We are a pool-care brand and want a cordless robotic pool cleaner for private pools, made for us under contract. Our customers are tired of cables and hoses, and they lift the machine out by themselves.

1. It cleans floor, walls and waterline in pools up to 10 m by 5 m and 3 m deep. One sweep of the floor, turns left out, takes no more than 30 minutes.
2. It runs 1.9 hours on a charge. Our separate adaptor (25.2 V, 1.5 A, keyed two-pin plug) recharges it within 5 hours.
3. It filters at least 12 m³ of water an hour, holds back particles of 200 microns and larger, and has room for 2.5 litres of dirt.
4. The owner empties it from above, with wet hands and no tools.
5. It is no larger than 450 mm wide, 420 mm long and 250 mm high, and weighs no more than 8.5 kg dry.
6. One hand lifts it out while it is still full of water. The water then runs off by itself and the dirt stays in.
7. Protection is IP68 at 3 m. It lives in chlorinated or salt water up to 35 °C and is left in the sun.
8. It settles upright on the floor when let go, and stops by itself when out of the water.
9. A workshop can change the battery and the worn scrubbing parts with hand tools, without opening the sealed electronics.
10. We need 30,000 a year. The maker is an injection moulder with hand assembly. Its moulds open straight, with side slides at most, and take one material at a time.

# The design

**What a wall and a wet lift ask**

Two cases size this machine. On a wall, only the pump's own jet can hold it there, so it must weigh very little under water. At the pool's edge the opposite holds: 7.5 kg of machine and an allowance of nine litres of trapped water hang from one hand, (7.5 + 9) × 9.81 = 162 N. I also take 0.4 bar on every sealed piece, which is 4 m of water against the 3 m asked.

**Tracks, because pool floors break**

Four wheels would be simpler. With axles 240 mm apart, wheels of 65 mm radius and side walls 9 mm over the floor, a convex break of slope of about 9° would ground the hull. Raising the hull would take the suction slot away from the dirt. Two TPU tracks, 40 mm wide, put a moving band under that gap. If an edge pushes the band up, it meets the side cover's rim after 0.5 mm.

Each track has 41 inner lugs, and each wheel has 18 notches at the same 20.86 mm pitch. The track is moulded 0.7% short to do without a tensioner: 180 mm² × 0.007 × about 20 MPa gives 25 N in each run when new; what creep leaves is to be tested, and may ask for a shorter mould. Steering is by different track speeds.

**One pump that sucks, filters and presses**

A jet out of the tail could push the robot along without drive motors, but it would neither steer precisely nor press on a wall. I use one upright axial pump that throws water out of the top. Chassis and body enclose the suction, so about four fifths of the water enters a 160 × 24 mm slot in the floor, passes a flap into the basket, leaves through its mesh and reaches the impeller.

At 15 m³/h the jet leaves at about 1.76 m/s, and 4.17 kg/s × 1.76 = 7 N of press. I estimate 0.15 N m at 2,300 rpm for this, against a motor rated 0.18 N m. The pump keeps this speed on the floor, where a slower one would filter too little. The glass-filled PP impeller runs 0.6 to 0.7 mm inside its duct.

**Dry things in one box**

Three separately sealed motors would each need a housing seal and a wet cable entry. Instead, both gear motors, the pump motor and the main board share one PC-ABS box, 206 × 123 mm inside. The gear motors lie end to end across it, with 30 mm between them for their leads. Each motor sits on a die-cast aluminium cap with an O-ring and a lip seal, and the cap gives its heat to the pool.

The cover closes on a 2.6 mm cord in a 2 mm groove, a squeeze of 23%, with screws at most 48 mm apart. At 0.4 bar about 1 kN presses on it, and that pressure helps the gasket.

The battery sits on this cover in its own welded case, and the basket fills the rear. The brush lies ahead of the front axle.

**Track drive and brush from the same motor**

A separate brush motor would add a fourth shaft seal and another driver. Each brush half is instead geared to its own front wheel: a 52-tooth ring inside the wheel turns a 16-tooth brush pinion 3.25 times as fast.

The motor gives 0.6 N m at 106 rpm. Through 18:20 and 16:52 at 90% efficiency, the wheel gets 0.6 × 1.11 × 3.25 × 0.9 = 1.95 N m at 29 rpm, or 0.18 m/s. The need is about 1.1 N m: 0.3 N m estimated at the brush × 3.25, plus half of 4 N of underwater weight at 0.06 m.

Gears are acetal, module 2, with extra backlash for sand. Wheels, lay gears and brush pinions turn on polyethylene bushes. Nylon would swell in water and could seize there.

**Skins, handle and basket**

At 30,000 a year nearly every plastic piece is injection moulded, with walls around 2.5 mm and draft. Sunlit skins are ASA, the chassis is ABS and the basket PP. Fins are soft PVC, and since the maker moulds one material at a time, they are rings that slide onto a hexagonal PP core.

The handle is a loop at the nose with 30 mm for the fingers. The lift passes through four handle screws at 40 N each and six pillar screws at 27 N each, if they share it evenly. Raised nose first, with half the load, the handle pries: 81 N × 113 / 32 = 286 N on its two front screws. Their bosses' pull-out and creep must be worked out. The machine hangs tail down, and two rubber flaps near the tail open under the water's weight.

The lid swings 100° on two gooseneck arms, and the basket lifts straight out.

**Trim**

Four foam floats sit high and four stainless plates lie low. I estimate 4 N of weight under water, with buoyancy acting 6 mm above the centre of mass.

**Battery, leads and sensors**

The adaptor's 25.2 V means six lithium cells in series: 6 × 3.6 V × 4.5 Ah = 97 Wh. Four keyed M12 sockets enter the box, each with its own pole count, so no plug fits a wrong socket. No cable crosses a moving joint. The motors' Hall sensors count travel, an ultrasonic sensor looks ahead, and a dry water contact on the deck, together with an unloaded pump, stops the motors.

**Assembly and service**

Motors go on their caps, then into the box and its cover. The cover is held above it while its leads are plugged in, then the box is closed and leak-tested. Pump parts and battery follow. The chassis takes the brushes, then this block, then gears, wheels, tracks and side covers. The finished top is plugged in while held over the chassis, and six screws from below close it.

For a battery, the top comes off and the box stays shut. For a brush, the hull stays shut, but side covers, tracks and front wheels must come off. I accept that labour to save the fourth motor.

**Check against the brief**

1. Floor sweep: met on paper. The brush is 286 mm wide, gaps between its fins included, so 18 lanes × 54 s = 16 minutes. If only the 160 mm suction slot is counted, it takes 32 lanes and 29 minutes, without overlap; if the slot misses what the brush sweeps beside it, it must be widened. Walls and waterline: to be tested. Holding 4 N with 7 N of press needs a grip coefficient of about 0.57 on wet tile, and every 0.1 litre that rises out of the water adds 1 N; 0.3 litre needs 1.0. The volume out at the waterline must be calculated, and press or weight changed to suit.
2. Run time: missed. At full speed the pump takes 36 W at its shaft and loses 11 W; I estimate another 15 W for the drive motors and the board. 97 Wh / 62 W = 1.56 h, and less as the cells age. The pack needs at least 62 W × 1.9 h = 118 Wh, or 5.5 Ah, and more for ageing. Its capacity is to be worked out from the draw measured over a whole clean, with room and foam for any added cells. The adaptor limits it to 5 h × 1.5 A = 7.5 Ah, less the taper; if that is too little, the draw must come down. Charging: 4.5 Ah / 1.5 A = 3 h plus the taper, to be tested.
3. Flow: missed once dirt lies on the mesh. At full speed about four fifths of the water passes the basket, 0.8 × 15 = 12.0 m³/h, with nothing spare; the rest enters unfiltered through gaps in the hull. At 13.4 m³/h only about 10.7 would pass, so the pump doesn't slow down on the floor, though this draws more charge. Seals must close the gaps, except the nose's air slots, until nine tenths pass the basket, 0.9 × 15 = 13.5 m³/h; the hull may then drain more slowly. Both flows are to be tested. Filter: missed in part. The mesh holds back 180 microns, but the basket fits over the inlet with a gap of 0.35 mm, through which fine sand can pass it by. A soft lip must close that gap, and no other joint that lets water out of the basket may be wider than 0.2 mm; the lip may make the basket harder to pull. Dirt room: met, 3.1 litres to the rim and about 2.9 after inlet throat and lid.
4. Emptying: met as to tools; lid, basket and basket lid open by hand. The pull on their catches with wet hands is to be tested.
5. Size: met, 400 × 370 × 227 mm over the charge cap's tether, against 450 × 420 × 250 mm. Mass: met, 7.5 kg against 8.5 kg; six more cells would add about 0.45 kg.
6. Lift, drainage and the flap's hold on the dirt: to be tested. In the lift, the drain holes end some 40 mm above the tail; with the hull gaps sealed, the tail needs its own drain.
7. IP68, chlorine, heat and sun: to be tested. The aluminium caps depend on their coating in salt water, so a scratch there is the weak spot; before release the coating must survive one in salt water, or the metal must change.
8. Upright landing and dry stop: to be tested.
9. Service: met, with the long brush change named above.
10. Tooling: met; moulds use straight opening and side slides. Volume: not shown; assembly hours and mould cavities for 30,000 a year are still to be planned. Cost: not costed.

**Water past the basket, and too short a charge**

The model that follows still has the open hull gaps, the bare joint at the inlet and the 97 Wh pack. All three hold up its release, since flow, filtering and run time depend on them. The model also still lacks the 0.2 mm limit on the basket's other joints.

design.py (build123d, millimetres) builds the pieces and their assembly, and ends with product, the parts list, where each made piece names the folder of its shop programs. Its other words: bodies: what moves as one, the first standing still; joins: how the copies of a body hold; joints: a tree, each at 0 in the pose drawn; after: joints that move first; holds_by: the pair that keeps a setting, or hand, or load; stops: copies that meet at the end of a range; couples: gears, screws, belts and cables; rolls: how it runs on the floor; cables: drawn only; order: each copy with the way it comes from, and how far; show: about six seconds of the product at work; comes_out: pulls right out; along: threaded on before the wire is fixed; bends: pressed aside as the other moves; limbs: a latch, tab or flap that bends as part of its piece; carries: the load of its use; yearly: how many are made in a year; spec: the ratings, loads, sizes and flows of such a product; drives: what moves each axis; tools: tool points with their payload. Part 1 of 3:

FILE: design.py
"""Cordless tracked pool cleaner. x runs across, the nose points to -y, the floor is z = 0."""
import math
from bisect import bisect
from functools import cache
from itertools import accumulate

from build123d import *


WALL, SEAM, DRAFT = 2.5, 0.6, 0.6
LEAN = math.tan(math.radians(DRAFT))
SIDES = (1, -1)

# Thread-forming screws: pilot, clearance hole and boss, as radii
PILOT, CLEAR, BOSS = 1.4, 1.95, 3.5  # for 3.5 mm
PILOT_S, CLEAR_S, BOSS_S = 1.15, 1.6, 3.0  # for 2.9 mm
WASHER = (3.2, 9, 0.8)  # ISO 7093 for M3
WELL = 4.8  # takes a screw's head and the driver
DIRECTOR = (0.8, 0.5)  # the ridge that melts in an ultrasonic weld: width, height

# Outer skin. Rows: z, half width, nose y, tail y, nose corner, tail corner, pinch of the tail, fender, bow of the tail
SKIN = [(120, 192, -193, 178, 114, 40, 19, 46, 12), (130, 190, -192, 177, 112, 42, 18, 35, 13), (137, 187, -191, 176, 110, 44, 17, 24, 14),
        (143, 184, -190, 175, 108, 46, 17, 14, 15), (153, 177, -188, 174, 104, 48, 15, 5, 16), (169, 164, -183, 171, 95, 52, 11, 0, 19),
        (195, 142, -169, 163, 80, 54, 6, 0, 22), (214, 127, -161, 154, 71, 50, 4, 0, 23), (228, 116, -155, 146, 63, 46, 3, 0, 23)]
BODY = [(56, 222, -183, 181, 70, 60, 0, 0, 0), (80, 208, -182, 179, 72, 62, 0, 0, 0), (105, 190, -177, 173, 80, 62, 0, 0, 2),
        (116, 179, -175, 171, 85, 62, 0, 0, 6), (126, 163, -174, 170, 89, 60, 0, 0, 11), (138, 149, -172, 168, 91, 56, 0, 0, 16),
        (152, 142, -170, 167, 90, 53, 0, 0, 19), (172, 139, -168, 165, 88, 52, 0, 0, 21),
        (194, 137, -166, 163, 87, 52, 0, 0, 21)]
# Top. Rows: y, z in the middle, x of the crease, fall to the crease, height of the ramp beside it, fall at the edge
CROWN = [(-200, 220, 80, 0.5, 0, 1.5), (-130, 220, 80, 0.5, 0, 1.5), (-70, 220, 80, 1.5, 0, 3), (-30, 220, 78, 2, 0, 4), (10, 219.5, 77, 2.5, 2, 6),
         (60, 218, 74, 3.5, 4.5, 9), (110, 215, 67, 4.5, 4.5, 9), (140, 209, 58, 4, 2.5, 7.5), (165, 200, 52, 2.2, 0, 6), (195, 184, 50, 1.4, 0, 5)]
CROWN_HALF, RAMP, CREASE_SOFT, EDGE_R = 125, 0.13, 0.005, 3.5  # ramp and rounding of the crease as parts of its x
CREASE_SPANS = [0.4, 0.7, 0.87, 0.95, 0.98, 1, 1.02, 1.05, 1.1, 1.2, 1.35, 1.6, 2, 2.5, 3.1]
# Lower edge of handle and shell: y, z
HEM = [(-200, 202), (-165, 198), (-135, 192), (-100, 185), (-40, 176), (3, 168), (22, 163), (36, 154), (48, 144), (60, 138), (80, 136), (110, 136), (130, 134), (150, 129), (175, 126), (215, 124)]
FENDER, FENDER_R = [(175, -100), (175, 27), (194, 53), (194, 177)], 22  # its outer edge in plan: x, y
TOP_Z, LID_FRONT, LID_RAKE, LID_CORNER = 220, -32, 15, 14
SPLIT = ((-6, 196), (3, 168))  # seam between handle and shell: y, z
SILL_FALL = 0.1  # the lid's seam falls to the rear
HANDLE_WALL = 3.4
HAND_X, HAND_Y, HAND_CORNER, HANDLE_NOSE, GRIP_END = 116.5, -148, 60, -166.6, -40
HANDLE_SLOTS = [(0, -154, 0), (105, -135.5, 38), (-105, -135.5, -38)]  # x, y, angle
SLOPE_FOOT, SLOPE_ANGLE = (-173, 130), 52  # the ramp that runs from the nose up under the handle
ROLL_Y, ROLL_R, ROLL_ANGLE = -77.5, 40, 80  # the deck rolls down behind the handle, and leaves the fingers 30 all round the grip
BEAD = (3.5, 0.7)  # along the nose's lower edge: height, and how far it stands out
PLATE_Z, BODY_X, SKIRT_Z, CHEEK_Z, ARCH_X = 162, 159, 80, 66, 147
PANEL_Y, PANEL_LEAN, PANEL_TOP, PANEL_HALF, NOSE_Y = -183.4, 7, 109, (50, 21), -183.1
SONAR_Z, SONAR_R = 97, 8
NOSE_SLOTS = [(s * 109, -142) for s in SIDES]
SHOULDER, SHOULDER_END = ((-100, 182), (-40, 173)), -8  # the body rises to the handle on each side of the deck: y, z
PUMP_Y, OUTLET_R = 9, 32
PINHOLES = [(0, 61), (70.5, 81), (-70.5, 81)]
BADGE_Y, BADGE, BADGE_T = 125, (64, 32), 1

# Control strip
STRIP_Y, STRIP, STRIP_Z, POD_Z, POD_WALL = -58, (186, 30), 220.5, 195, 2
BUTTON, PORT_X, PORT_R, PORT_Z, CAP_R = (40, 20), -77, 10, 213, 16
TETHER_W, TETHER_Y, ANCHOR_Z = 11, -87, -6.1
PROBE = (80.5, -81)
KEY_BOARD, KEY_BOARD_Z, KEY_SCREWS = (122, 23), 209, [(s * 28, 0) for s in SIDES]
POD_EARS = [(x, y) for x in (-48, 48) for y in (-20, 20)]
POD_EAR_Z, POD_GLAND_X = 206, 77
GROMMET_AT, GROMMET = (78, -66), (46, 22)
KEY_HEADERS = [(6, 48), (2, -57)]  # ways, x

# Lid hinge and catches
PIVOT_Y, PIVOT_Z, ARM_X, ARM_T, ARM_R, ARM_W, LID_SWING = -59, 208.5, 104, 4.2, 36, 11, 100
SPACER, CHEEK_T, CHEEK_LOW = (4.2, 6, 5), 2.6, 199.5  # each arm turns on a spacer, bolted between two cheeks of the deck
FOOT_Z, FOOT_T, FOOT_SCREWS, LID_RIB_X, LID_RIB_Z = 203, 12, (-8, 18), 98.4, 192
CATCH_X, CATCH_Y, CATCH_Z, LEDGE_X = 110, 36, 203, 122
LID_RESTS = [(s * 125.2, 70) for s in SIDES]

# Running gear
AXLE_Y, AXLE_Z, TRACK_X, TRACK_W = 120, 65, 180, 40
BAND_IN, BAND_OUT, RIBS, RIB_W, RIB_PHASE = 57.5, 62, 44, (4.4, 2.4), 14.5
PITCH_R = (BAND_IN + BAND_OUT) / 2  # the band bends about its middle: there the wheels' pitch is 20.86, and so is that of the fitted track
LUGS, LUG_H, LUG_W, LUG_L, WHEEL_TEETH, NOTCH_PLAY = 41, 4.5, (7.6, 3.8), 15, 18, 1.6
STRETCH = 1.5  # the track is drawn as moulded, each end so far into its wheel; fitted, it is 0.7% longer and each run pulls with 25 N
TRACK_Y = AXLE_Y - STRETCH
TRACK_L = 4 * TRACK_Y + 2 * math.pi * PITCH_R
COVER_R, COVER_X, COVER_DEPTH, COVER_DISH, FIELD_R, FIELD_CROWN = 57, 188.5, 11.5, 6, 29, 2.5
SIDE_X = 150  # outer face of the chassis, the datum of wheels and gears

# Gears, module 2 with play for sand
MODULE, BACKLASH, FACE = 2, 0.35, 8
RING_TEETH, SMALL_TEETH, LAY_TEETH, PINION_TEETH = 52, 16, 20, 18
RING_GAP = MODULE * (RING_TEETH - SMALL_TEETH) / 2
LAY_Y = -AXLE_Y + RING_GAP
MOTOR_Y = LAY_Y + MODULE * (LAY_TEETH + PINION_TEETH) / 2
LAY_AT, RING_AT, HUB_AT, HUB_END, STUB_END = 2, 11, 10, 34, 29  # heights above the chassis' face
STUB_R, BUSH_R, LAY_R, LAY_BUSH_R, LAY_END, RUN = 8, 10.2, 3.8, 5.6, 13, 0.15
SPOKES, SPOKE_R, SPOKE_H = 6, 48, 8.5  # ribs round each rear stub, where no cross wall backs it
HOOKS, HOOK_W, COVER_SCREW_Y = [(-68, s * 43) for s in SIDES], 8.6, 57.5  # y, and height over the axles

# Brush
BRUSH_ANGLE = 228  # from the front axle; each soft fin sweeps 0.7 deeper than the tracks stand, and bends on the floor
BRUSH_Y = -AXLE_Y + RING_GAP * math.cos(math.radians(BRUSH_ANGLE))
BRUSH_Z = AXLE_Z + RING_GAP * math.sin(math.radians(BRUSH_ANGLE))
BRUSH_R, FINS, FIN_PHASE, SLEEVE_R = 38.9, 13, 172, 18
FIN_RINGS = {"inner": (15, 0, 5), "wide": (37, 5, 5), "outer": (22, 5, 0)}  # width of the fins, sleeve inboard and outboard of them
FIN_X = {"inner": [9.5], "wide": [45.5, 92.5], "outer": [132]}
CORE_AF, CORE_FROM, CORE_TO, DRIVE_AF, DRIVE_X, TRUNNION_R = 26, 2, 145.5, 10, 132, 4
JOURNAL_R, JOURNAL, BEARING_AF = 6, (-4, 5), 17  # the pinion's journal, from and to, and the hexagon of its bearing
SUPPORT_SCREWS, SUPPORT_FOOT = [(22, -168), (-22, -120)], (9, 3)  # driven from below between two groups of fins, so the hull stays shut for a brush change

# Chassis
FLOOR_Z, FLOOR_T, ROOF_Z, CHEEK_R, SIDE_T = 14, 3.2, 81, 56, 3.2
HULL_GAP = 0.3  # chassis and body enclose the pump's suction, so the chassis follows the body all round
FLOOR_RIBS = [s * x for s in SIDES for x in (20, 54, 110)]
UNDERSIDE = [(-230, ROOF_Z), (-104, ROOF_Z), (-102.5, FLOOR_Z), (146, FLOOR_Z), (168, 42), (169, ROOF_Z), (230, ROOF_Z)]
PILLARS = [(s * 129, y, z) for s in SIDES for y, z in ((-89, 158), (24, 140), (112, 140))]
PILLAR_BOSS = 22
PILLAR_WEB = (3.4, 128)  # ties each pillar to its side wall, against the pump's suction and the track's pull: thickness at the floor, z of its top
INLET_Y, INLET, INLET_Z = 88, (160, 24), 30
DRAINS, DRAIN_R = [(s * 72, 120) for s in SIDES], 18

# Trim: under water it weighs 4 N, and its buoyancy acts 6 mm over its centre of mass, so that it lands on its tracks
FLOAT, FLOAT_PEGS = (76, 54, 44), (-22, 22)
NOSE_FLOATS = [Pos(s * 66, -138, ROOF_Z + FLOOR_T) for s in SIDES]
TOP_FLOATS = [Location((s * 66, 12, PLATE_Z), (0, 0, 90)) for s in SIDES]
FLOAT_TOPS = [at * Pos(0, 0, FLOAT[2]) for at in NOSE_FLOATS + TOP_FLOATS]
BALLAST, BALLAST_PLATES, BALLAST_HOLE, BALLAST_POSTS = (30, 78, 4), 2, 6.5, (-22, 22)
BALLAST_AT = [Pos(s * 129, -27, FLOOR_Z + FLOOR_T) for s in SIDES]
BALLAST_TOPS = [at * Pos(0, y, BALLAST_PLATES * BALLAST[2]) for at in BALLAST_AT for y in BALLAST_POSTS]

# Screws of the covers
SHELL_SCREWS = [(s * 130, y) for s in SIDES for y in (6, 50, 90)]
HANDLE_SCREWS, HANDLE_POST_Z = [(s * 127.5, y) for s in SIDES for y in (-76, -44)], 192
GRIP_SCREWS = [(s * x, y, z) for s in SIDES for x, y, z in ((42, -156.4, 201.5), (125, -100, 192))]
DECK_SCREWS, DECK_POST_Z = [(s * x, y) for s in SIDES for x, y in ((28, -98), (100, -92), (93, -37))], 196

# Dry box
BOX_X, BOX_FRONT, BOX_REAR, BOX_Z, BOX_TOP, BOX_WALL, BOX_CORNER, FLANGE, FLANGE_T = 103, -84, 39, 28, 105, 3, 5, 14, 4
BOX_Y, BOX_SIZE = (BOX_FRONT + BOX_REAR) / 2, (2 * BOX_X, BOX_REAR - BOX_FRONT)
BOX_SCREWS = [(x, y) for x in range(-96, 97, 48) for y in (BOX_FRONT - 9, BOX_REAR + 9)] + [(s * (BOX_X + 9), y) for s in SIDES for y in (-84, -6, 36)]
PORT_SCREWS, PORT_PAD = [(s * (BOX_X + 9), MOTOR_Y) for s in SIDES], 3  # over the motors' ports, on pads that keep their tips off the bore
BOX_FEET = [(s * 86, y) for s in SIDES for y in (-68, 24)]
BOX_RIBS, COVER_RIBS = (-70, -36, 0, 36, 70), (-40, 40)
GASKET_AT, GASKET_R, GROOVE = 3.1, 1.3, (3.4, 2)
COLLAR_R, COLLAR_H, SPIGOT_R, SPIGOT_L, CAP_SCREW_R, MOTOR_SCREW_R = 33.2, 12, 29, 9, 40, 25
SEAL_R, SEAL_W, SHAFT_R, SHAFT_L, FLAT_AT, HUB_L = 9.5, 7, 4, 35, 3, 11  # lip seal 8 x 19 x 7
MOTOR_R, GEAR_MOTOR_L, PUMP_MOTOR_L, PUMP_COLLAR_H = 21, 94, 78, 24
CAP_RING, CAP_TAP, CAP_DRILL = (21, 24, 5), 7, 8.5  # the cap's cooling ring: radii and height; depths of the motor's M3 holes
DRIVE_CAP_X, PUMP_CAP_Z = BOX_X + BOX_WALL + COLLAR_H, BOX_TOP + BOX_WALL + PUMP_COLLAR_H
SOCKETS = {"battery": (-70, -5, 180), "sonar": (-56, 24, 180), "strip": (73, -3, 0), "probe": (56, 24, 0)}  # x, y, heading of the plug
MAIN_BOARD, MAIN_Y, MAIN_Z, BOARD_T = (186, 54), 6, 37, 1.6
MAIN_SCREWS = [(x, y) for x in (-88, -30, 30, 88) for y in (-22, 22)]
HEADERS = {"left": (8, 60, -21), "right": (8, -60, -21), "pump": (8, 48, 21), "battery": (4, -72, 21), "sonar": (3, -50, 21), "strip": (6, 86, 0), "probe": (2, 73, 21)}  # ways, x, y
DUCT_R, DUCT_TOP, VANES, VANE_H, WINDOW_H, GRILLE_RINGS = 31, 213.5, 10, 18, 24, (9, 20)
PROP_REACH, PROP_T, PROP_Y, PROP_GAP = 37.4, 1.9, 3.6, 0.5  # two on each leg of the duct; the suction draws the top plate down onto them
BLADES, BLADE_SWEEP, BLADE_PITCH, BLADE_T, BLADE_Z, IMPELLER_R, IMPELLER_HUB = 4, 72, 55, 2.2, 6, 30.6, 10

# Battery
BATTERY_AT, BATTERY = (-6, -71, 118), (158, 86, 30.4)
PACK, PACK_PLAY, CELLS_X = (130, 74, 22.4), 0.5, 8  # six 21700 cells with their strips and insulators, over the sleeve
BATTERY_SCREWS = [(s * 85, y) for s in SIDES for y in (-6, 30)]
BATTERY_PORTS, BATTERY_PORT_Z, PAD, PAD_T = (12, -23), 16, (108, 60), 8  # y of the gland and of the relief valve

# Basket, 3.1 litres to its rim
BASKET_X, BASKET_FRONT, BASKET_REAR, BASKET_BEVEL, BASKET_Z, BASKET_TOP, BASKET_WALL, BASKET_DRAFT = 119, 55, 153, (47, 25), 26, 185, 2, 1
BASKET_STEP = 2.4  # its shoulder lies on the top plate and shuts the opening
LATCH_W, LATCH_T, LATCH_DROP, LATCH_LIP, BARB = 30, 1.5, 14, 6.5, (16, 1.8)  # barb: width, and reach past the rim's outer face
BAR, BAR_Y, BAR_Z, BAR_POST_X, TROUGH = (118, 14, 4), 100, 18, 54, (94, 64, 14)  # the handle stands 30 over the floor of the lid's trough
BASKET_LEAN = math.tan(math.radians(BASKET_DRAFT))
THROAT_Z, FLAP, FLAP_AT, MESH_T = 50, (172, 47), (0, INLET_Y - 4.7), 0.3
FLAP_T, DRAIN_T = 2, 1.5  # the inlet flap is of silicone sheet, Shore A 60: it bears the basket's water when the robot is lifted out
FLAP_COLLAR, FLAP_GRIP, DRAIN_GRIP = 2.6, 1.7, 1.3  # a flap's screws seat on collars in its holes, which set its squeeze
FLAP_SCREWS = [(x, INLET_Y - 22.6) for x in (-66, 0, 66)]
MESH_Z, MESH_H = 105, 104
MESHES = {"front": (212, MESH_H), "rear": (120, MESH_H), "end": (52, MESH_H)}
BASKET_Y = (BASKET_FRONT + BASKET_REAR - BASKET_BEVEL[1]) / 2
LATCHES = [Location((0, BASKET_FRONT - BASKET_STEP, 0), (0, 0, 180)), Pos(0, BASKET_REAR + BASKET_STEP)]  # on the rim's outer face, with y pointing out


# ---------------------------------------------------------------- shapes that many pieces use

def steps(a, b, count):
    return [a + (b - a) * k / count for k in range(count + 1)]


def ease(v, a, b):
    t = min(max((v - a) / (b - a), 0), 1)
    return t * t * (3 - 2 * t)


def along(rows, at):
    """The row at a station between the given ones, on smooth curves that never overshoot them."""
    k = min(max(bisect([r[0] for r in rows], at) - 1, 0), len(rows) - 2)
    rates = [[(v - u) / (b[0] - a[0]) for u, v in zip(a, b)] for a, b in zip(rows, rows[1:])]
    slopes = [rates[0], *([2 * p * q / (p + q) if p * q > 0 else 0 for p, q in zip(a, b)] for a, b in zip(rates, rates[1:])), rates[-1]]
    h = rows[k + 1][0] - rows[k][0]
    t = (at - rows[k][0]) / h
    return [(1 + 2 * t) * (1 - t) ** 2 * a + t * (1 - t) ** 2 * h * p + t * t * (3 - 2 * t) * b + t * t * (t - 1) * h * q
            for a, b, p, q in zip(rows[k], rows[k + 1], slopes[k], slopes[k + 1])]


def outline(points):
    return Face(Wire.make_polygon(points))


def turned(*points):
    """A profile of (radius, z), revolved about z."""
    return Solid.revolve(outline([(r, 0, z) for r, z in points]), 360, Axis.Z)


def rod(r, z0, z1):
    return turned((0, z0), (r, z0), (r, z1), (0, z1))


def peg(r, tip, root):
    """A round boss of radius r at its tip, with draft toward its root."""
    return turned((0, tip), (r, tip), (r + abs(root - tip) * LEAN, root), (0, root))


def pilot(r, mouth, floor):
    """A screw's hole with its lead-in and draft."""
    lead = math.copysign(0.5, floor - mouth)
    return turned((0, mouth), (r + 0.5, mouth), (r + 0.05, mouth + lead), (r + 0.05 - abs(floor - mouth) * LEAN, floor), (0, floor))


def well(mouth, seat, r=WELL, grow=0.0):
    """The hollow of a post in which a screw's head sinks from mouth to seat; with grow, the post itself."""
    top = seat + math.copysign(grow, seat - mouth)
    return turned((0, mouth), (r + grow + abs(top - mouth) * 0.02, mouth), (r + grow, top), (0, top))


def slab(x0, x1, y0, y1, z0, z1):
    return Solid.make_box(x1 - x0, y1 - y0, z1 - z0, Plane(origin=(x0, y0, z0)))


def across(face, x0=-215, x1=215):
    """A side view (y, z), extruded along x."""
    return Solid.extrude(Plane.YZ.offset(x0) * face, (x1 - x0, 0, 0))


def lengthwise(face, y0, y1):
    """A front view (x, z), extruded along y."""
    return Solid.extrude(Plane.XZ.offset(-y0) * face, (0, y1 - y0, 0))


def rounded(w, h, r, x=0.0, y=0.0):
    with BuildSketch() as sketch:
        with Locations((x, y)):
            if 2 * r >= h:
                SlotOverall(w, h)
            else:
                RectangleRounded(w, h, r)
    return sketch.face()


def drafted(face, root, tip, angle=DRAFT):
    """A plan (x, y), extruded from z = root to z = tip, toward which it narrows."""
    start = Pos(0, 0, root) * face
    start = start if start.normal_at().Z * (tip - root) > 0 else -start
    return Solid.extrude_taper(start, (0, 0, tip - root), angle)


def rib(x0, x1, y0, y1, root, tip):
    return drafted(outline([(x0, y0), (x1, y0), (x1, y1), (x0, y1)]), root, tip)


def both_ways(face, low, high, parting=0.0):
    """A plan with draft to both sides of a parting plane."""
    return drafted(face, parting, low).fuse(drafted(face, parting, high))


def director(plan, z):
    """The weld's ridge on a land, along this outline. It is drawn as moulded, into the rim that it melts into."""
    path, (wide, high) = plan.outer_wire(), DIRECTOR
    across_path = Plane(path @ 0, x_dir=(path % 0).cross(Vector(0, 0, -1)), z_dir=path % 0)
    section = outline([(-wide / 2, 0), (wide / 2, 0), (0.05, high), (-0.05, high)])
    return Pos(0, 0, z) * Solid.sweep(across_path * section, path)


def hexagon(flats):
    r = flats / math.sqrt(3)
    return outline([(r * math.cos(k * math.pi / 3), r * math.sin(k * math.pi / 3)) for k in range(6)])


def polar(r, angle):
    return (r * math.cos(angle), r * math.sin(angle))


def gear(teeth, inner=False):
    """An involute gear with a tooth on +x; inner: the opening of a ring gear, with a gap on +x."""
    pitch, pressure = MODULE * teeth / 2, math.radians(20)
    base = pitch * math.cos(pressure)
    root, tip = (pitch - 0.75 * MODULE, pitch + 1.25 * MODULE) if inner else (pitch - 1.25 * MODULE, pitch + MODULE)
    thick = math.pi * MODULE / 2 + (BACKLASH if inner else -BACKLASH) / 2
    involute = lambda a: math.tan(a) - a
    half = lambda r: thick / (2 * pitch) + involute(pressure) - involute(math.acos(min(base / r, 1)))
    low, edges = max(root, base), []
    for k in range(teeth):
        at = lambda r, way, k=k: polar(r, 2 * math.pi * k / teeth + way * half(r))
        for way in (-1, 1):
            edges.append(Edge.make_three_point_arc(at(low, way), at(0.55 * low + 0.45 * tip, way), at(tip, way)))
            if low > root:
                edges.append(Edge.make_line(at(root, way), at(low, way)))
        edges += [Edge.make_line(at(tip, -1), at(tip, 1)), Edge.make_line(at(root, 1), at(root, -1, k + 1))]
    return Face(Wire(edges))


def teeth(count, z, inner=False):
    return Solid.extrude(Pos(0, 0, z) * gear(count, inner), (0, 0, FACE))


def d_section(play=0.0):
    """The motors' 8 mm shaft end with its flat."""
    with BuildSketch() as section:
        Circle(SHAFT_R + play)
        split(bisect_by=Plane.YZ.offset(FLAT_AT + play), keep=Keep.BOTTOM)
    return section.face()


def d_bore(floor):
    """Takes that shaft end from below, up to floor."""
    return drafted(d_section(0.02 + HUB_L * LEAN), floor - HUB_L, floor)


def on_side(s, y, z, angle=0.0, x=SIDE_X):
    """Where a piece sits whose own z points outward on side s; angle turns it from +y toward +z."""
    return Plane((s * x, y, z), x_dir=(0, 1, 0), z_dir=(s, 0, 0)).location * Rot(0, 0, s * angle)


# ---------------------------------------------------------------- the skin

def plan(z, half, nose, tail, nose_r, tail_r, pinch=0, fender=0, bow=0):
    """Points round a plan outline with full, flowing corners."""
    bend = [(0.25 * (1 - math.sin(t * math.pi / 2)) + 0.75 * (1 - t) ** 2, 0.25 * (1 - math.cos(t * math.pi / 2)) + 0.75 * t * t) for t in steps(0, 1, 6)]
    side = [(x, nose) for x in steps(0, half - nose_r, 3)[:-1]] + [(half - nose_r * u, nose + nose_r * v) for u, v in bend]
    side += [(half, y) for y in steps(nose + nose_r, tail - tail_r, 8)[1:-1]]
    side += [(half - tail_r * v, tail - tail_r * u) for u, v in bend] + [(x, tail) for x in steps(half - tail_r, 0, 3)[1:]]
    side = [(x + x / half * (fender * ease(y, -40, 100) * ease(y, 172, 112) - pinch * ease(y, -40, 150)), y - bow * (x / half) ** 2 * ease(y, 0, tail)) for x, y in side]
    return [Vector(x, y, z) for x, y in [(-x, y) for x, y in side[:0:-1]] + side[:-1]]


def hull(rows, wall=0.0, count=11, start="tail"):
    """A smooth upright body through plan outlines, which start at the "tail" or the "nose"; with wall, the room inside it."""
    ordered = lambda ring: ring if start == "tail" else ring[len(ring) // 2:] + ring[:len(ring) // 2]
    middle = ordered(plan(*rows[len(rows) // 2]))
    run = [0, *accumulate((b - a).length for a, b in zip(middle, middle[1:] + middle[:1]))]
    rings = []
    for k, z in enumerate(steps(rows[0][0], rows[-1][0], count)):
        ring, above = ordered(plan(*along(rows, z))), ordered(plan(*along(rows, z + 0.5)))
        outward = [(ring[(i + 1) % len(ring)] - ring[i - 1]).cross(q - p).normalized() for i, (p, q) in enumerate(zip(ring, above))]
        if k in (0, count):  # the end rings stay flat
            outward = [Vector(n.X, n.Y, 0) / (1 - n.Z ** 2) for n in outward]
        rings.append(Wire([Edge.make_spline([p - n * wall for p, n in zip(ring, outward)], periodic=True, parameters=run)]))
    return Solid.make_loft(rings)


def crown_z(x, y):
    _, top, crease, fall, ramp, edge = along(CROWN, y)
    soft = CREASE_SOFT * (1 + 2 * ease(y, 110, 160))
    past = (abs(x) / crease - 1) / soft
    beyond = soft * (max(past, 0) + math.log1p(math.exp(-abs(past))))
    shoulder = (edge - fall - ramp) * beyond * (beyond + 2) / ((CROWN_HALF / crease) ** 2 - 1)
    return top - fall * (abs(x) / crease - beyond) ** 2 - ramp * (1 - math.exp(-beyond / RAMP)) - shoulder


@cache
def crown(part, wall=0.0):
    """All that lies under the top of the "lid", with its raised panel, or of the "handle"."""
    half = CREASE_SPANS if part == "lid" else [0.75, 1.5, 2.25]
    spans, sections = [-t for t in half[::-1]] + [0] + half, []
    for y in steps(-40, 185, 9) if part == "lid" else steps(-200, 10, 5):
        crease, drop = along(CROWN, y)[2], wall * math.hypot(1, crown_z(0, y + 0.5) - crown_z(0, y - 0.5))
        top = Edge.make_spline([(t * crease, y, crown_z(t * crease, y) - drop) for t in spans], parameters=spans)
        corners = [top @ 1, (half[-1] * crease, y, 155 - wall), (-half[-1] * crease, y, 155 - wall), top @ 0]
        sections.append(Wire([top] + [Edge.make_line(a, b) for a, b in zip(corners, corners[1:])]))
    return Solid.make_loft(sections)


@cache
def flank(part, wall=0.0):
    return hull(SKIN, wall, start="tail" if part == "handle" else "nose")


@cache
def skin(part, wall=0.0):
    """The outer body of the "lid" or the "handle"; with wall, the room inside it."""
    return (flank(part, wall) & crown(part, wall)).solid()


def soft_rim(solid):
    """Rounds the edge between the top and the flanks."""
    on_rim = lambda p: abs(p.Z - crown_z(p.X, p.Y)) < 1.5 and (abs(p.X) > 105 or abs(p.Y) > 125)
    return solid.fillet(EDGE_R, [e for e in solid.edges() if all(on_rim(e @ t) for t in steps(0, 1, 4))])


def sill(y):
    return SPLIT[0][1] - SILL_FALL * (y - SPLIT[0][0])


def under_sill(drop):
    return across(outline([(-60, 100), (210, 100), (210, sill(210) - drop), (-60, sill(-60) - drop)]))


@cache
def lid_zone(gap=0.0):
    """The side view of the lid; its front edge is raked, so that it lifts clear of the deck."""
    front = lambda z: (LID_FRONT + gap + (TOP_Z - z) * math.tan(math.radians(LID_RAKE)), z)
    corner = front(sill(LID_FRONT + 6) + gap)
    with BuildSketch() as side:
        Polygon(corner, (230, sill(230) + gap), (230, 280), front(280), align=None)
        fillet(side.vertices().sort_by_distance(corner)[0], LID_CORNER - gap)
    return across(side.face())


@cache
def above_hem():
    with BuildSketch() as side:
        with BuildLine():
            hem = Spline(HEM)
            Polyline(hem @ 1, (HEM[-1][0], 290), (HEM[0][0], 290), hem @ 0)
        make_face()
    return across(side.face(), -240, 240)


def behind_split(gap=0.0):
    (y0, z0), (y1, z1) = SPLIT
    rake = 90 * (y1 - y0) / (z0 - z1)
    return across(outline([(y0 - rake + gap, z0 + 90), (y1 + rake + gap, z1 - 90), (235, z1 - 90), (235, z0 + 90)]), -245, 245)


@cache
def hand_hole(grow=0.0, lean=LEAN):
    """The opening inside the handle."""
    out = lambda z: grow + (z - TOP_Z) * lean
    return hull([(z, HAND_X + out(z), HAND_Y - out(z), 160, HAND_CORNER + out(z), 40) for z in (150, 240)], count=1)


def slope_y(z, wall=0.0):
    angle = math.radians(SLOPE_ANGLE)
    return SLOPE_FOOT[0] + (z - SLOPE_FOOT[1]) / math.tan(angle) + wall / math.sin(angle)


@cache
def deck_form(wall=0.0):
    """All that lies under the deck, which rolls over from the top and down to the top plate."""
    sections, angle = [], math.radians(ROLL_ANGLE)
    corner = ROLL_Y - (ROLL_R - wall) * math.tan(angle / 2)
    for x in steps(-130, 130, 4):
        top = crown_z(x, STRIP_Y) - wall
        with BuildSketch(Plane.YZ.offset(x)) as side:
            Polygon((corner - (top - 140) / math.tan(angle), 140), (wall - 14, 140), (wall - 16, top), (corner, top), align=None)
            fillet(side.vertices().sort_by_distance((corner, top))[0], ROLL_R - wall)
        sections.append(side.sketch.face().outer_wire())
    return Solid.make_loft(sections)


def basket_plan(grow=0.0):
    """The basket's outline at its rim."""
    x, (dx, dy) = BASKET_X, BASKET_BEVEL
    half = [(x, BASKET_FRONT), (x, BASKET_REAR - dy), (x - dx, BASKET_REAR)]
    with BuildSketch() as sketch:
        Polygon(*half, *[(-u, v) for u, v in half[::-1]], align=None)
        fillet(sketch.vertices(), 10)
        if grow:
            offset(amount=grow)
    return sketch.face()


def upright(face, z0, z1):
    return Solid.extrude(Pos(0, 0, z0) * face, (0, 0, z1 - z0))


# ---------------------------------------------------------------- covers

def outlet_hole():
    return turned((0, DUCT_TOP + 0.5), (OUTLET_R - 0.3, DUCT_TOP + 0.5), (OUTLET_R - 0.1, TOP_Z - 2.6), (OUTLET_R + 3.9, TOP_Z + 4), (0, TOP_Z + 4))


def make_lid():
    arm_screws = [(s * ARM_X, y, FOOT_Z) for s in SIDES for y in FOOT_SCREWS]
    catch_screws = [(s * CATCH_X, CATCH_Y, CATCH_Z) for s in SIDES]
    # ribs that take the hinge arms' moment into the length of the lid
    ribs = [rib(s * LID_RIB_X - 1.15, s * LID_RIB_X + 1.15, -24, 175, 225, LID_RIB_Z) for s in SIDES]
    ribs += [rib(*sorted((s * LID_RIB_X, s * 150)), y - 1.1, y + 1.1, 225, FOOT_Z + 0.5) for s in SIDES for y in FOOT_SCREWS]
    with BuildPart() as lid:
        add(soft_rim((skin("lid") & lid_zone(SEAM / 2)).solid()))
        add(skin("lid", WALL).cut(*ribs), mode=Mode.SUBTRACT)
        with Locations((0, PUMP_Y)):
            add(peg(OUTLET_R + 1.6, DUCT_TOP + 0.5, crown_z(0, PUMP_Y) - 1.2))
            add(outlet_hole(), mode=Mode.SUBTRACT)
        # bosses for the hinge arms and catches, and two pins on which the lid rests
        add([Pos(x, y) * peg(BOSS_S, z, crown_z(x, y) - 1.2) for x, y, z in arm_screws + catch_screws])
        add([Pos(x, y) * peg(1.6, sill(y) - 0.5, crown_z(x, y) - 1.8) for x, y in LID_RESTS])
        add([Pos(x, y) * pilot(PILOT_S, z, crown_z(x, y) - 1.8) for x, y, z in arm_screws + catch_screws] +
            [Pos(x, y) * rod(1, 200, 225) for x, y in PINHOLES], mode=Mode.SUBTRACT)
        add(upright(rounded(56, 5, 2, 0, 168.7), sill(175), sill(168) + 3) & lid_zone(SEAM / 2))  # finger lip at the tail
    return lid.part


def badge_outline():
    return upright(rounded(*BADGE, 3, 0, BADGE_Y), 190, 230)


def make_badge():
    with BuildPart() as badge:
        add(badge_outline() & crown("lid", -BADGE_T))
        add(crown("lid"), mode=Mode.SUBTRACT)
    return badge.part


def within_fenders():
    with BuildSketch() as top:
        Polygon(*FENDER, *[(-x, y) for x, y in FENDER[::-1]], align=None)
        fillet(top.vertices().group_by(Axis.Y)[2], FENDER_R)
    return upright(top.face(), 100, 250)


def make_shell():
    with BuildPart() as shell:
        add(flank("lid") & under_sill(SEAM / 2))
        add(flank("lid", WALL) & under_sill(SEAM / 2 + WALL), mode=Mode.SUBTRACT)
        add(above_hem(), mode=Mode.INTERSECT)
        add(behind_split(SEAM / 2) & within_fenders(), mode=Mode.INTERSECT)
        # the ledge under the lid is open for the duct, the basket and its rear latch
        add([upright(basket_plan(BASKET_STEP + 0.6), 150, 220), slab(-LEDGE_X, LEDGE_X, -60, 122, 150, 220),
             upright(rounded(LATCH_W + 6, 2 * (BASKET_STEP + LATCH_LIP + 1), 3, 0, BASKET_REAR), 150, 220)], mode=Mode.SUBTRACT)
        add([Pos(x, y) * peg(BOSS, PLATE_Z, sill(y) - 1.5) for x, y in SHELL_SCREWS])
        add([Pos(x, y) * pilot(PILOT, PLATE_Z, sill(y) - 3) for x, y in SHELL_SCREWS], mode=Mode.SUBTRACT)
        add([Pos(x, y) * rod(2.5, sill(y) - 0.5, sill(y) + 2) for x, y in LID_RESTS], mode=Mode.SUBTRACT)
    return shell.part


def handle_slots():
    return [Pos(x, y) * Rot(0, 0, a) * upright(rounded(13, 2.4, 1.2), 212, 225) for x, y, a in HANDLE_SLOTS]


@cache
def handle_zone():
    return above_hem().cut(behind_split(-SEAM / 2)).cut(lid_zone(-SEAM / 2)) & slab(-200, 200, HANDLE_NOSE, 20, 150, 240)


def make_handle():
    bosses = [(x, y, HANDLE_POST_Z + WALL, BOSS, PILOT) for x, y in HANDLE_SCREWS] + [(x, y, z + 2, BOSS_S, PILOT_S) for x, y, z in GRIP_SCREWS]
    with BuildPart() as handle:
        add(soft_rim(skin("handle")))
        add(hand_hole(), mode=Mode.SUBTRACT)
        add(skin("handle", HANDLE_WALL).cut(hand_hole(HANDLE_WALL)).cut(*[Pos(x, y) * peg(r, z, 225) for x, y, z, r, _ in bosses]), mode=Mode.SUBTRACT)  # the bosses stay
        add(handle_zone(), mode=Mode.INTERSECT)
        add([Pos(x, y) * pilot(r, z, z + (12 if r == PILOT else 9)) for x, y, z, _, r in bosses] + handle_slots(), mode=Mode.SUBTRACT)
    return handle.part


def grip_wells(wall=0.0, seat=0.0):
    return [Pos(x, y) * well(along(HEM, y)[1] - 8, z + seat, 3.1 + wall) for x, y, z in GRIP_SCREWS]


def over_grip():
    """All that lies over the grip's underside."""
    under = [(y, z - WALL) for y, z in HEM[:6]]
    return across(outline([*under, (under[-1][0], 260), (under[0][0], 260)]))


def make_grip():
    """Closes the handle from below."""
    with BuildPart() as grip:
        add(flank("handle") & slab(-200, 200, HANDLE_NOSE - 1, GRIP_END, 160, 210))
        add(above_hem(), mode=Mode.SUBTRACT)
        add(grip_wells(1.6, 2))
        add(over_grip(), mode=Mode.INTERSECT)
        add([hand_hole(), *grip_wells(), *[Pos(x, y) * rod(CLEAR_S, z - 1, z + 3) for x, y, z in GRIP_SCREWS]], mode=Mode.SUBTRACT)
        add([Pos(x, y) * rod(8.4, 160, 200) for x, y in HANDLE_SCREWS if y < GRIP_END], mode=Mode.SUBTRACT)
    return grip.part


def deck_openings():
    return [upright(rounded(STRIP[0] + 1, STRIP[1] + 1, STRIP[1], 0, STRIP_Y), 200, 230),
            upright(rounded(TETHER_W + 1, 3.4, 0.5, PORT_X, TETHER_Y), 200, 230)]


PROBE_Z = round(crown_z(PROBE[0], STRIP_Y), 1) + 0.3


def pivot_bore(s):
    return on_side(s, PIVOT_Y, PIVOT_Z, x=ARM_X) * rod(2.15, -SPACER[2] / 2 - CHEEK_T - 1, 80)


def make_deck():
    outside = lambda x, y: crown_z(x, STRIP_Y) - ROLL_R + math.sqrt(ROLL_R ** 2 - max(ROLL_Y - y, 0) ** 2)
    bosses = [(x, y, DECK_POST_Z + WALL, BOSS, PILOT) for x, y in DECK_SCREWS] + [(x, STRIP_Y + y, POD_EAR_Z + POD_WALL, BOSS_S, PILOT_S) for x, y in POD_EARS]
    # under the skin: bosses, the hinges' cheeks with a web ahead of each pivot, and the lid's stops behind it
    under = [Pos(x, y) * peg(r, z, 225) for x, y, z, r, _ in bosses]
    cheek, half, stop = (SPACER[2] + CHEEK_T) / 2, CHEEK_T / 2 + (225 - PIVOT_Z) * LEAN, PIVOT_Y + 25
    for x in (s * ARM_X for s in SIDES):
        under += [rib(x + u - half, x + u + half, DECK_SCREWS[1][1] - 2, stop, 225, CHEEK_LOW) for u in (-cheek, cheek)]
        under += [rib(x - cheek, x + cheek, PIVOT_Y - 22, PIVOT_Y - 20, 225, CHEEK_LOW), rib(x - cheek, x + cheek, stop - 5, stop, 225, PIVOT_Z + ARM_W / 2)]
    under += [rib(*sorted((x, math.copysign(ARM_X - cheek, x))), y - 1.5, y + 1.5, 225, CHEEK_LOW) for x, y in DECK_SCREWS if y > PIVOT_Y]
    with BuildPart() as deck:
        add(deck_form() & hand_hole(-SEAM - 0.2, -LEAN))
        add((deck_form(WALL) & slab(-125, 125, -200, 0, 150, 230)).cut(*under), mode=Mode.SUBTRACT)
        add([lid_zone(-SEAM / 2), slab(-200, 200, -200, 0, 100, PLATE_Z)], mode=Mode.SUBTRACT)
        add(Pos(*PROBE) * peg(4.8, PROBE_Z, PROBE_Z - 5))
        add([Pos(x, y) * pilot(r, z, outside(x, y) - 2.3) for x, y, z, _, r in bosses] + [Pos(*PROBE) * rod(3, 200, 230), *deck_openings(), *map(pivot_bore, SIDES)], mode=Mode.SUBTRACT)
    return deck.part


def panel_plane():
    """The face of the sensor panel, seen from the front."""
    return Location((0, PANEL_Y, SKIRT_Z), (90 - PANEL_LEAN, 0, 0))


def sensor_panel(wall=0.0):
    (foot, top), high = PANEL_HALF, PANEL_TOP - SKIRT_Z
    foot += 6 * (foot - top) / high
    with BuildSketch() as front:
        Polygon((-foot, -6), (foot, -6), (top, high), (-top, high), align=None)
        fillet(front.vertices().group_by(Axis.Y)[-1], 12)
        if wall:
            offset(amount=-1.2 * wall)
    with BuildPart() as panel:
        add(upright(front.face(), -8 - 2 * wall, -wall))
        if not wall:
            chamfer(panel.faces().sort_by(Axis.Z)[-1].edges(), 1.6)
    return panel_plane() * panel.part


SONAR_AT = panel_plane() * Pos(0, SONAR_Z - SKIRT_Z, 0)


def sonar_hole(start, end):
    """Runs level, the way its slide draws."""
    return Pos((SONAR_AT * Pos(0, 0, -WALL / 2)).position) * Rot(90, 0, 0) * rod(SONAR_R + 0.15, start, end)


@cache
def body_hull(wall=0.0):
    return hull(BODY, wall)


def shoulder_z(y):
    (y0, z0), (y1, z1) = SHOULDER
    return z0 + (z1 - z0) * (y - y0) / (y1 - y0)


def body_limits(wall=0.0):
    """Behind the ramp, and under the top plate and its shoulders."""
    top, end, peak = PLATE_Z - wall, SHOULDER_END - wall, slope_y(186.5 - wall, wall)
    side = [(-195, 40), (195, 40), (195, top), (end + 2, top), (end, shoulder_z(end) - wall), (peak, 186.5 - wall), (slope_y(105, wall), 105), (-195, 105)]
    return across(outline(side)).cut(hand_hole(wall + 1) & slab(-200, 200, -200, 20, top, 230))


def between_tracks():
    return lengthwise(outline([(-BODY_X - 0.3, 50), (BODY_X + 0.3, 50), (BODY_X - 1.2, 200), (-BODY_X + 1.2, 200)]), -200, 200)


def under_skirt(grow=0.0):
    with BuildSketch() as front:
        half = [(240, 20), (240, CHEEK_Z), (ARCH_X + 6, CHEEK_Z), (ARCH_X - 2, SKIRT_Z)]
        Polygon(*half, *[(-x, z) for x, z in half[::-1]], align=None)
        fillet(front.vertices().group_by(Axis.Y)[-1], 12)
        if grow:
            offset(amount=grow, kind=Kind.INTERSECTION)
    return lengthwise(front.face(), -240, 240)


def body_posts(grow=0.0):
    """Hollow posts that stand on the top plate and meet the bosses of handle and deck."""
    return ([Pos(x, y) * well(shoulder_z(y) - (1.3 if grow else 4), HANDLE_POST_Z, WELL, grow) for x, y in HANDLE_SCREWS] +
            [Pos(x, y) * well(PLATE_Z - (1 if grow else 3), DECK_POST_Z, WELL, grow) for x, y in DECK_SCREWS])


def float_posts():
    """The post for a float's screw, and two pegs that keep the float from turning."""
    return [peg(BOSS_S - 0.1, FLOAT[2], -1).cut(pilot(PILOT_S, FLOAT[2], FLOAT[2] - 10)), *[Pos(x, 0) * peg(1.6, 10, -1) for x in FLOAT_PEGS]]


def grommet_plan(grow=0.0):
    return rounded(GROMMET[0] + 2 * grow, GROMMET[1] + 2 * grow, GROMMET[1]).rotate(Axis.Z, 90)


def make_grommet():
    """Shuts the slot through which two plugs pass the top plate, and grips their leads; it is slit to go round them."""
    with BuildPart() as grommet:
        nib = [(GROMMET[1] / 2 + 0.7, -WALL), (GROMMET[1] / 2, -WALL - 1.5)]
        add([upright(grommet_plan(2), 0, 2), upright(grommet_plan(), -WALL - 1.5, 0), lengthwise(outline(nib + [(-x, z) for x, z in nib[::-1]]), -4, 4)])
        with BuildSketch():
            for (x, y), d in (((POD_GLAND_X, STRIP_Y), 6), (PROBE, 3)):
                with Locations((x - GROMMET_AT[0], y - GROMMET_AT[1])):
                    Circle(d / 2 - 0.1)
                    Rectangle(GROMMET[1], 0.6, align=(Align.MAX, Align.CENTER))
        extrude(amount=6, both=True, mode=Mode.SUBTRACT)
    return grommet.part


def make_body():
    with BuildPart() as body:
        add(body_hull() & (body_limits() & between_tracks()))
        add(sensor_panel() & slab(-80, 80, NOSE_Y, -150, 60, 130))
        add(body_hull(-BEAD[1]) & (under_skirt(BEAD[0]) & between_tracks() & slab(-200, 200, -200, -150, 60, 130)))
        add(body_hull(WALL) & body_limits(WALL), mode=Mode.SUBTRACT)
        add([sensor_panel(WALL), under_skirt(), sonar_hole(-5, 5)], mode=Mode.SUBTRACT)
        # the top plate with its posts, bosses and openings
        add([at * post for at in TOP_FLOATS for post in float_posts()])
        add(body_posts(WALL) + [Pos(x, y) * peg(BOSS, z + WALL, z + PILLAR_BOSS - 1) for x, y, z in PILLARS])
        add(body_posts() + [Pos(x, y) * pilot(PILOT, z + WALL, z + PILLAR_BOSS - 2) for x, y, z in PILLARS], mode=Mode.SUBTRACT)
        with BuildSketch(Plane.XY.offset(PLATE_Z - 3)):
            add(basket_plan(0.2))
            with Locations((0, PUMP_Y)):
                Circle(DUCT_R + 3.2)
            with Locations(GROMMET_AT):
                add(grommet_plan())
            with Locations(*SHELL_SCREWS, *HANDLE_SCREWS, *DECK_SCREWS):
                Circle(CLEAR)
        extrude(amount=45, mode=Mode.SUBTRACT)
        add([Pos(x, y) * upright(rounded(9, 2.4, 1.2).rotate(Axis.Z, 90), 155, 180) for x, y in NOSE_SLOTS], mode=Mode.SUBTRACT)
    return body.part


def arm_profile():
    """The gooseneck in the plane of its swing, about the pivot."""
    start, end = math.radians(-LID_SWING), math.radians(-11)
    with BuildSketch() as neck:
        with BuildLine():
            CenterArc((0, 0), ARM_R, -LID_SWING, math.degrees(end - start))
        trace(line_width=ARM_W)
        with Locations(polar(ARM_R / 2, start)):
            SlotCenterToCenter(ARM_R, ARM_W, rotation=-LID_SWING)
    return neck.face()


def arm_holes():
    return [Pos(y - PIVOT_Y, FOOT_Z - PIVOT_Z, 0) * Rot(90, 0, 0) * rod(CLEAR_S, -1, FOOT_T + 1) for y in FOOT_SCREWS]


def make_hinge_arm():
    seat, heel, toe = FOOT_Z - PIVOT_Z, ARM_R - 5.5, FOOT_SCREWS[1] - PIVOT_Y + 5
    with BuildPart() as arm:
        add(upright(arm_profile(), -ARM_T / 2, ARM_T / 2))
        add(upright(outline([(heel, seat - FOOT_T), (toe, seat - FOOT_T), (toe, seat), (heel + 1.5, seat)]), -ARM_T / 2, ARM_T / 2))
        add([Pos(y - PIVOT_Y, seat, 0) * Rot(90, 0, 0) * rod(BOSS + 0.2, 0, FOOT_T) for y in FOOT_SCREWS])
        add(arm_holes(), mode=Mode.SUBTRACT)
        Cylinder(SPACER[1] / 2 + RUN, ARM_T, mode=Mode.SUBTRACT)
    return arm.part


CATCH_REACH, CATCH_DROP = LEDGE_X - CATCH_X, round(CATCH_Z - sill(CATCH_Y + 6) + SEAM / 2 + WALL, 1)


def catch_profile():
    x, z = CATCH_REACH, -CATCH_DROP
    return [(-4.5, 0), (x - 0.5, 0), (x - 0.3, z + 0.3), (x + 0.8, z - 0.8), (x + 0.8, z - 1.3), (x - 0.6, z - 4.5), (x - 1.5, z - 4.5), (x - 1.9, -1.6), (5, -1.6), (3.5, -WALL), (-4.5, -WALL)]


def make_catch():
    """A leaf whose bead springs under the shell's ledge; both its flanks are ramps."""
    with BuildPart() as catch:
        add(Rot(90, 0, 0) * both_ways(outline(catch_profile()), -6, 6))
        Cylinder(CLEAR_S, 10, mode=Mode.SUBTRACT)
    return catch.part


# ---------------------------------------------------------------- control strip

def strip_plan(inset=0.0):
    return rounded(STRIP[0] - 2 * inset, STRIP[1] - 2 * inset, STRIP[1])


def port_well(grow=0.0):
    return Pos(PORT_X, 0) * peg(PORT_R + grow, PORT_Z - grow, STRIP_Z - 1 if grow else STRIP_Z + 1)


def button_plan(inset=0.0):
    return rounded(BUTTON[0] - 2 * inset, BUTTON[1] - 2 * inset, BUTTON[1])


def strip_room(inset=POD_WALL):
    return drafted(strip_plan(inset), POD_Z, STRIP_Z - inset)


def make_strip():
    """The tinted face and the sealed pod under it, in the height of the product."""
    with BuildPart() as strip:
        add(both_ways(strip_plan(-0.2), POD_Z, STRIP_Z, POD_EAR_Z))
        fillet(strip.faces().sort_by(Axis.Z)[-1].edges(), 0.8)
        with BuildSketch(Plane.XY.offset(POD_EAR_Z)):
            with Locations(*[(x, y * 0.8) for x, y in POD_EARS]):
                RectangleRounded(9, 16.4, 3)
            with Locations(*POD_EARS):
                Circle(CLEAR_S, mode=Mode.SUBTRACT)
        extrude(amount=POD_WALL)
        add(strip_room(), mode=Mode.SUBTRACT)
        add([port_well(1.8), *[Pos(x, y) * peg(BOSS_S - 0.4, KEY_BOARD_Z + BOARD_T, STRIP_Z - 1) for x, y in KEY_SCREWS]])
        add([port_well(), Pos(PORT_X, 0) * rod(4.1, PORT_Z - 3, PORT_Z + 1), upright(button_plan(-0.5), STRIP_Z - 3, STRIP_Z + 1), drafted(button_plan(-2.2), STRIP_Z + 0.4, STRIP_Z - 1.1, 52),
             *[Pos(x, y) * pilot(PILOT_S, KEY_BOARD_Z + BOARD_T, STRIP_Z - 1.4) for x, y in KEY_SCREWS]], mode=Mode.SUBTRACT)
    return strip.part


def make_strip_base():
    with BuildPart() as base:
        add(upright(strip_plan(), -POD_WALL, 0))
        add(upright(strip_plan(POD_WALL + 0.2), 0, 2.5))
        add(upright(strip_plan(POD_WALL + 1.5), 0, 2.5), mode=Mode.SUBTRACT)
        add(director(strip_plan(POD_WALL / 2), 0))
        add([rib(-23, 23, s * 9.5 - 0.8, s * 9.5 + 0.8, 0, KEY_BOARD_Z - POD_Z) for s in SIDES])  # they back the key board under the button
        with Locations((POD_GLAND_X, 0)):
            Cylinder(6.1, 10, mode=Mode.SUBTRACT)
    return base.part


BUTTON_H, SWITCH_H = STRIP_Z - KEY_BOARD_Z - BOARD_T, 2.1

PILLOW = [(0, -0.6), (1.2, 0.3), (3.4, 0.95), (6, 1.2)]  # the button's crown: inset, height over the strip


def make_button():
    """Stands on the key board, which squeezes its rim against the strip. It is solid but for a small diaphragm over the switch,
    so that four metres of water move its pin 0.2 mm, a third of the way to the click."""
    with BuildPart() as button:
        add(upright(button_plan(), 0, BUTTON_H - 0.6))
        add(Solid.make_loft([(Pos(0, 0, BUTTON_H + z) * button_plan(inset)).outer_wire() for inset, z in PILLOW]))
        add(upright(button_plan(-2.4), 0, BUTTON_H - POD_WALL + 1.2))
        add([peg(4.5, BUTTON_H - 0.8, 0), drafted(rounded(8, 7, 1, 6.5), 0, 1.4)], mode=Mode.SUBTRACT)  # room for the switch and its capacitor
        add(peg(1.5, SWITCH_H + 0.35, BUTTON_H))
    return button.part


def tether_profile():
    reach, rise, t = TETHER_Y - STRIP_Y, 6.2, 2.2
    with BuildSketch() as side:
        Polygon((6, rise), (reach - t / 2, rise), (reach - t / 2, -11), (reach + t / 2, -11), (reach + t / 2, rise - t), (6, rise - t), align=None)
        fillet(side.vertices().sort_by_distance((reach - t / 2, rise))[0], 7)
        fillet(side.vertices().sort_by_distance((reach + t / 2, rise - t))[0], 7 - t)
    return side.face()


def make_charge_cap():
    """A soft plug with its pull tab and tether; z = 0 is the strip's face."""
    with BuildPart() as cap:
        add(rod(CAP_R, 0, 4.2))
        fillet(cap.faces().sort_by(Axis.Z)[-1].edges(), 0.8)
        with BuildSketch(Plane.XY.offset(3.2)):
            for inset, mode in ((0, Mode.ADD), (0.9, Mode.SUBTRACT)):  # the groove round the pull tab
                add(outline([(0, 1.4 * inset), (24, 19 + 1.4 * inset), (-24, 19 + 1.4 * inset)]) - Face(Wire.make_circle(11 + inset)), mode=mode)
        extrude(amount=2, mode=Mode.SUBTRACT)
        add(across(tether_profile(), -TETHER_W / 2, TETHER_W / 2) & upright(rounded(90, TETHER_W + 0.4, TETHER_W).rotate(Axis.Z, 90).translate((0, -39.5)), -20, 20))
        barb = [(TETHER_W / 2, -11), (TETHER_W / 2 + 1.3, ANCHOR_Z - 0.8), (TETHER_W / 2 + 1.3, ANCHOR_Z)]
        add(lengthwise(outline(barb + [(-x, z) for x, z in barb[::-1]]), TETHER_Y - STRIP_Y - 1.1, TETHER_Y - STRIP_Y + 1.1))  # the anchor under the deck
        add(turned((PORT_R - 2, 0), (PORT_R + 0.35, 0), (PORT_R + 0.35, -4), (PORT_R - 0.5, -5.5), (PORT_R - 2, -5.5)))
    return cap.part


def board(size, screws):
    with BuildPart() as plate:
        with BuildSketch():
            RectangleRounded(*size, 2)
            with Locations(*screws):
                Circle(CLEAR_S, mode=Mode.SUBTRACT)
        extrude(amount=BOARD_T)
    return plate.part


def make_key_board():
    return board(KEY_BOARD, KEY_SCREWS)


def make_main_board():
    return board(MAIN_BOARD, MAIN_SCREWS)


# ---------------------------------------------------------------- chassis

def underside(wall=0.0):
    """The side view of all that lies over the chassis' underside, or over its inner face."""
    with BuildSketch() as side:
        Polygon(*UNDERSIDE, (230, 320), (-230, 320), align=None)
        for k, r in ((1, 8), (2, 8), (3, 16), (4, 16), (5, 2)):
            fillet(side.vertices().sort_by_distance(UNDERSIDE[k])[0], r)
        if wall:
            offset(amount=-wall, kind=Kind.INTERSECTION)
    return across(side.face())


def between_walls(way):
    """The room between the side walls, which widens upward (1) or downward (-1)."""
    half = lambda z: SIDE_X - SIDE_T + LEAN * ((z - FLOOR_Z) if way > 0 else (ROOF_Z + 20 - z))
    return lengthwise(outline([(-half(-60), -60), (half(-60), -60), (half(240), 240), (-half(240), 240)]), -226, 226)


def floor_wells(grow=0.0):
    return [Pos(x, y) * well(FLOOR_Z + (1 if grow else -1), z, WELL, grow) for x, y, z in PILLARS]


def wall_holes(s):
    """What passes through a side wall."""
    return ([on_side(s, MOTOR_Y, AXLE_Z) * rod(7.4, -5, 1), on_side(s, BRUSH_Y, BRUSH_Z) * drafted(hexagon(BEARING_AF + 0.4), 6, -5)] +
            [on_side(s, COVER_SCREW_Y, AXLE_Z) * rod(CLEAR, -5, 1)] +
            [on_side(s, y, AXLE_Z + z) * slab(-1.65, 1.15, -HOOK_W / 2, HOOK_W / 2, -5, 1) for y, z in HOOKS])


def stub_axle():
    """A ribbed stub for a wheel's bush, with a thrust collar round its root."""
    with BuildPart() as stub:
        add(turned((BUSH_R + 0.3, 0), (12.6, 0), (12.4, HUB_AT - 0.3), (BUSH_R + 0.5, HUB_AT - 0.3)))
        add(peg(BOSS, STUB_END, 0))
        with PolarLocations(0, 3, angular_range=180):
            add(rib(-13, 13, -1.05, 1.05, 0, STUB_END) & peg(STUB_R - 0.3, STUB_END, 0).fuse(rod(11.5, 0, HUB_AT - 2.3)))
        add(pilot(PILOT, STUB_END, 1), mode=Mode.SUBTRACT)
    return stub.part


def make_chassis():
    stub, top = stub_axle(), FLOOR_Z + FLOOR_T
    with BuildPart() as chassis:
        add(across(rounded(2 * (AXLE_Y + CHEEK_R), 2 * CHEEK_R, CHEEK_R, 0, AXLE_Z), -SIDE_X, SIDE_X))
        add([body_hull(WALL + HULL_GAP) & slab(-SIDE_X, SIDE_X, -200, 200, AXLE_Z - 1, 145), sensor_panel(WALL + HULL_GAP)])
        add([between_walls(1) & underside(FLOOR_T), between_walls(-1).cut(underside())], mode=Mode.SUBTRACT)
        # on the floor: pillars for the body, the inlet's chimney, seats for the dry box, bosses for the drain flaps, posts for floats and ballast, the sprue's stub, bosses for the brush support
        add(floor_wells(WALL) + [drafted(rounded(INLET[0] + 4.4, INLET[1] + 4.4, 8, 0, INLET_Y), top - 1, INLET_Z, 1)] +
            [Pos(x, y) * peg(BOSS + 2, top + 2.5, top - 1) for x, y in BOX_FEET] + [Pos(x, y) * peg(BOSS_S, BASKET_Z - 0.6, top - 1) for x, y in DRAINS] +
            [at * post for at in NOSE_FLOATS for post in float_posts()] + [at * peg(BOSS_S, 0, -9) for at in BALLAST_TOPS] +
            [Pos(x, y) * peg(FLAP_COLLAR, FLOOR_Z - DRAIN_GRIP, FLOOR_Z + 1) for x, y in DRAINS] + [peg(2, AXLE_Z - CHEEK_R, FLOOR_Z + 1)] +
            [Pos(x, y) * peg(BOSS_S, ROOF_Z + 10.5, ROOF_Z + 1) for x, y in SUPPORT_SCREWS])
        add([at * pilot(PILOT_S, 0, -9.4) for at in BALLAST_TOPS] + [Pos(x, y) * pilot(PILOT_S, ROOF_Z, ROOF_Z + 8.5) for x, y in SUPPORT_SCREWS], mode=Mode.SUBTRACT)
        add([rib(x - 1, x + 1, -101, 58, top - 1, top + 7) for x in FLOOR_RIBS])
        add([rib(*sorted((x, math.copysign(SIDE_X - 0.3, x))), y - PILLAR_WEB[0] / 2, y + PILLAR_WEB[0] / 2, top - 1, PILLAR_WEB[1]) for x, y, _ in PILLARS])
        add(floor_wells() + [drafted(rounded(INLET[0] + 0.6, INLET[1] + 0.6, 6, 0, INLET_Y), FLOOR_Z - 1, INLET_Z + 1, 1)] +
            [Pos(x, y) * rod(BOSS + 0.3, top, top + 3) for x, y in BOX_FEET] + [Pos(x, y) * pilot(PILOT_S, FLOOR_Z - DRAIN_GRIP, BASKET_Z - 2.6) for x, y in DRAINS], mode=Mode.SUBTRACT)
        with BuildSketch():
            with Locations(*[at[:2] for at in PILLARS], *BOX_FEET):
                Circle(CLEAR)
            with Locations(*DRAINS):
                with PolarLocations(DRAIN_R - 7, 6):
                    Circle(4)
        extrude(amount=TOP_Z, mode=Mode.SUBTRACT)
        # on each side wall: stub axles, the lay gear's pin, the brush bearing's seat, the gear guard, the rear stub's ribs
        for s in SIDES:
            guard = drafted(rounded(2 * (AXLE_Y + CHEEK_R), 2 * CHEEK_R, CHEEK_R), 0, 8.5).cut(drafted(rounded(2 * (AXLE_Y + CHEEK_R) - 4.4, 2 * CHEEK_R - 4.4, CHEEK_R), 9, -1))
            add([on_side(s, y, AXLE_Z) * stub for y in (-AXLE_Y, AXLE_Y)] + [
                on_side(s, 0, AXLE_Z) * (guard & drafted(rounded(400, 80, 1, 0, -s * 39.8), 0, 9)),
                on_side(s, LAY_Y, AXLE_Z) * peg(LAY_R, LAY_END + 0.3, 0).cut(pilot(PILOT, LAY_END + 0.3, 0)),
                on_side(s, BRUSH_Y, BRUSH_Z) * peg(12.4, JOURNAL[1] - 0.3, 0)])
            add([on_side(s, AXLE_Y, AXLE_Z, 360 * k / SPOKES) * rib(BUSH_R + 1, SPOKE_R, -1.05, 1.05, 0, SPOKE_H) for k in range(SPOKES)])
            add(wall_holes(s), mode=Mode.SUBTRACT)
    return chassis.part


def make_drain_flap():
    with BuildPart() as flap:
        with BuildSketch():
            Circle(DRAIN_R)
            Circle(FLAP_COLLAR + 0.1, mode=Mode.SUBTRACT)
        extrude(amount=DRAIN_T)
    return flap.part


def make_float():
    with BuildPart() as block:
        add(drafted(rounded(FLOAT[0], FLOAT[1], 6), 0, FLOAT[2], 2))
        fillet(block.faces().sort_by(Axis.Z)[-1].edges(), 3)
        with Locations(*[(x, 0) for x in FLOAT_PEGS]):
            add(peg(1.8, FLOAT[2], 0), mode=Mode.SUBTRACT)
        add(peg(BOSS_S + 0.1, FLOAT[2], 0), mode=Mode.SUBTRACT)
    return block.part


def make_ballast():
    with BuildPart() as plate:
        with BuildSketch():
            RectangleRounded(*BALLAST[:2], 4)
            with Locations(*[(0, y) for y in BALLAST_POSTS]):
                Circle(BALLAST_HOLE / 2, mode=Mode.SUBTRACT)
        extrude(amount=BALLAST[2])
    return plate.part


# ---------------------------------------------------------------- tracks, wheels and gears

def on_track(run):
    """The place on the line through the axles, and the outward angle, at a distance along the track's pitch line from the top of the front wheel."""
    straight, bend = 2 * TRACK_Y, math.pi * PITCH_R
    run %= TRACK_L
    if run < bend:
        return -TRACK_Y, 90 + math.degrees(run / PITCH_R)
    if run < bend + straight:
        return run - bend - TRACK_Y, 270
    if run < 2 * bend + straight:
        return TRACK_Y, 270 + math.degrees((run - bend - straight) / PITCH_R)
    return TRACK_Y - (run - 2 * bend - straight), 90
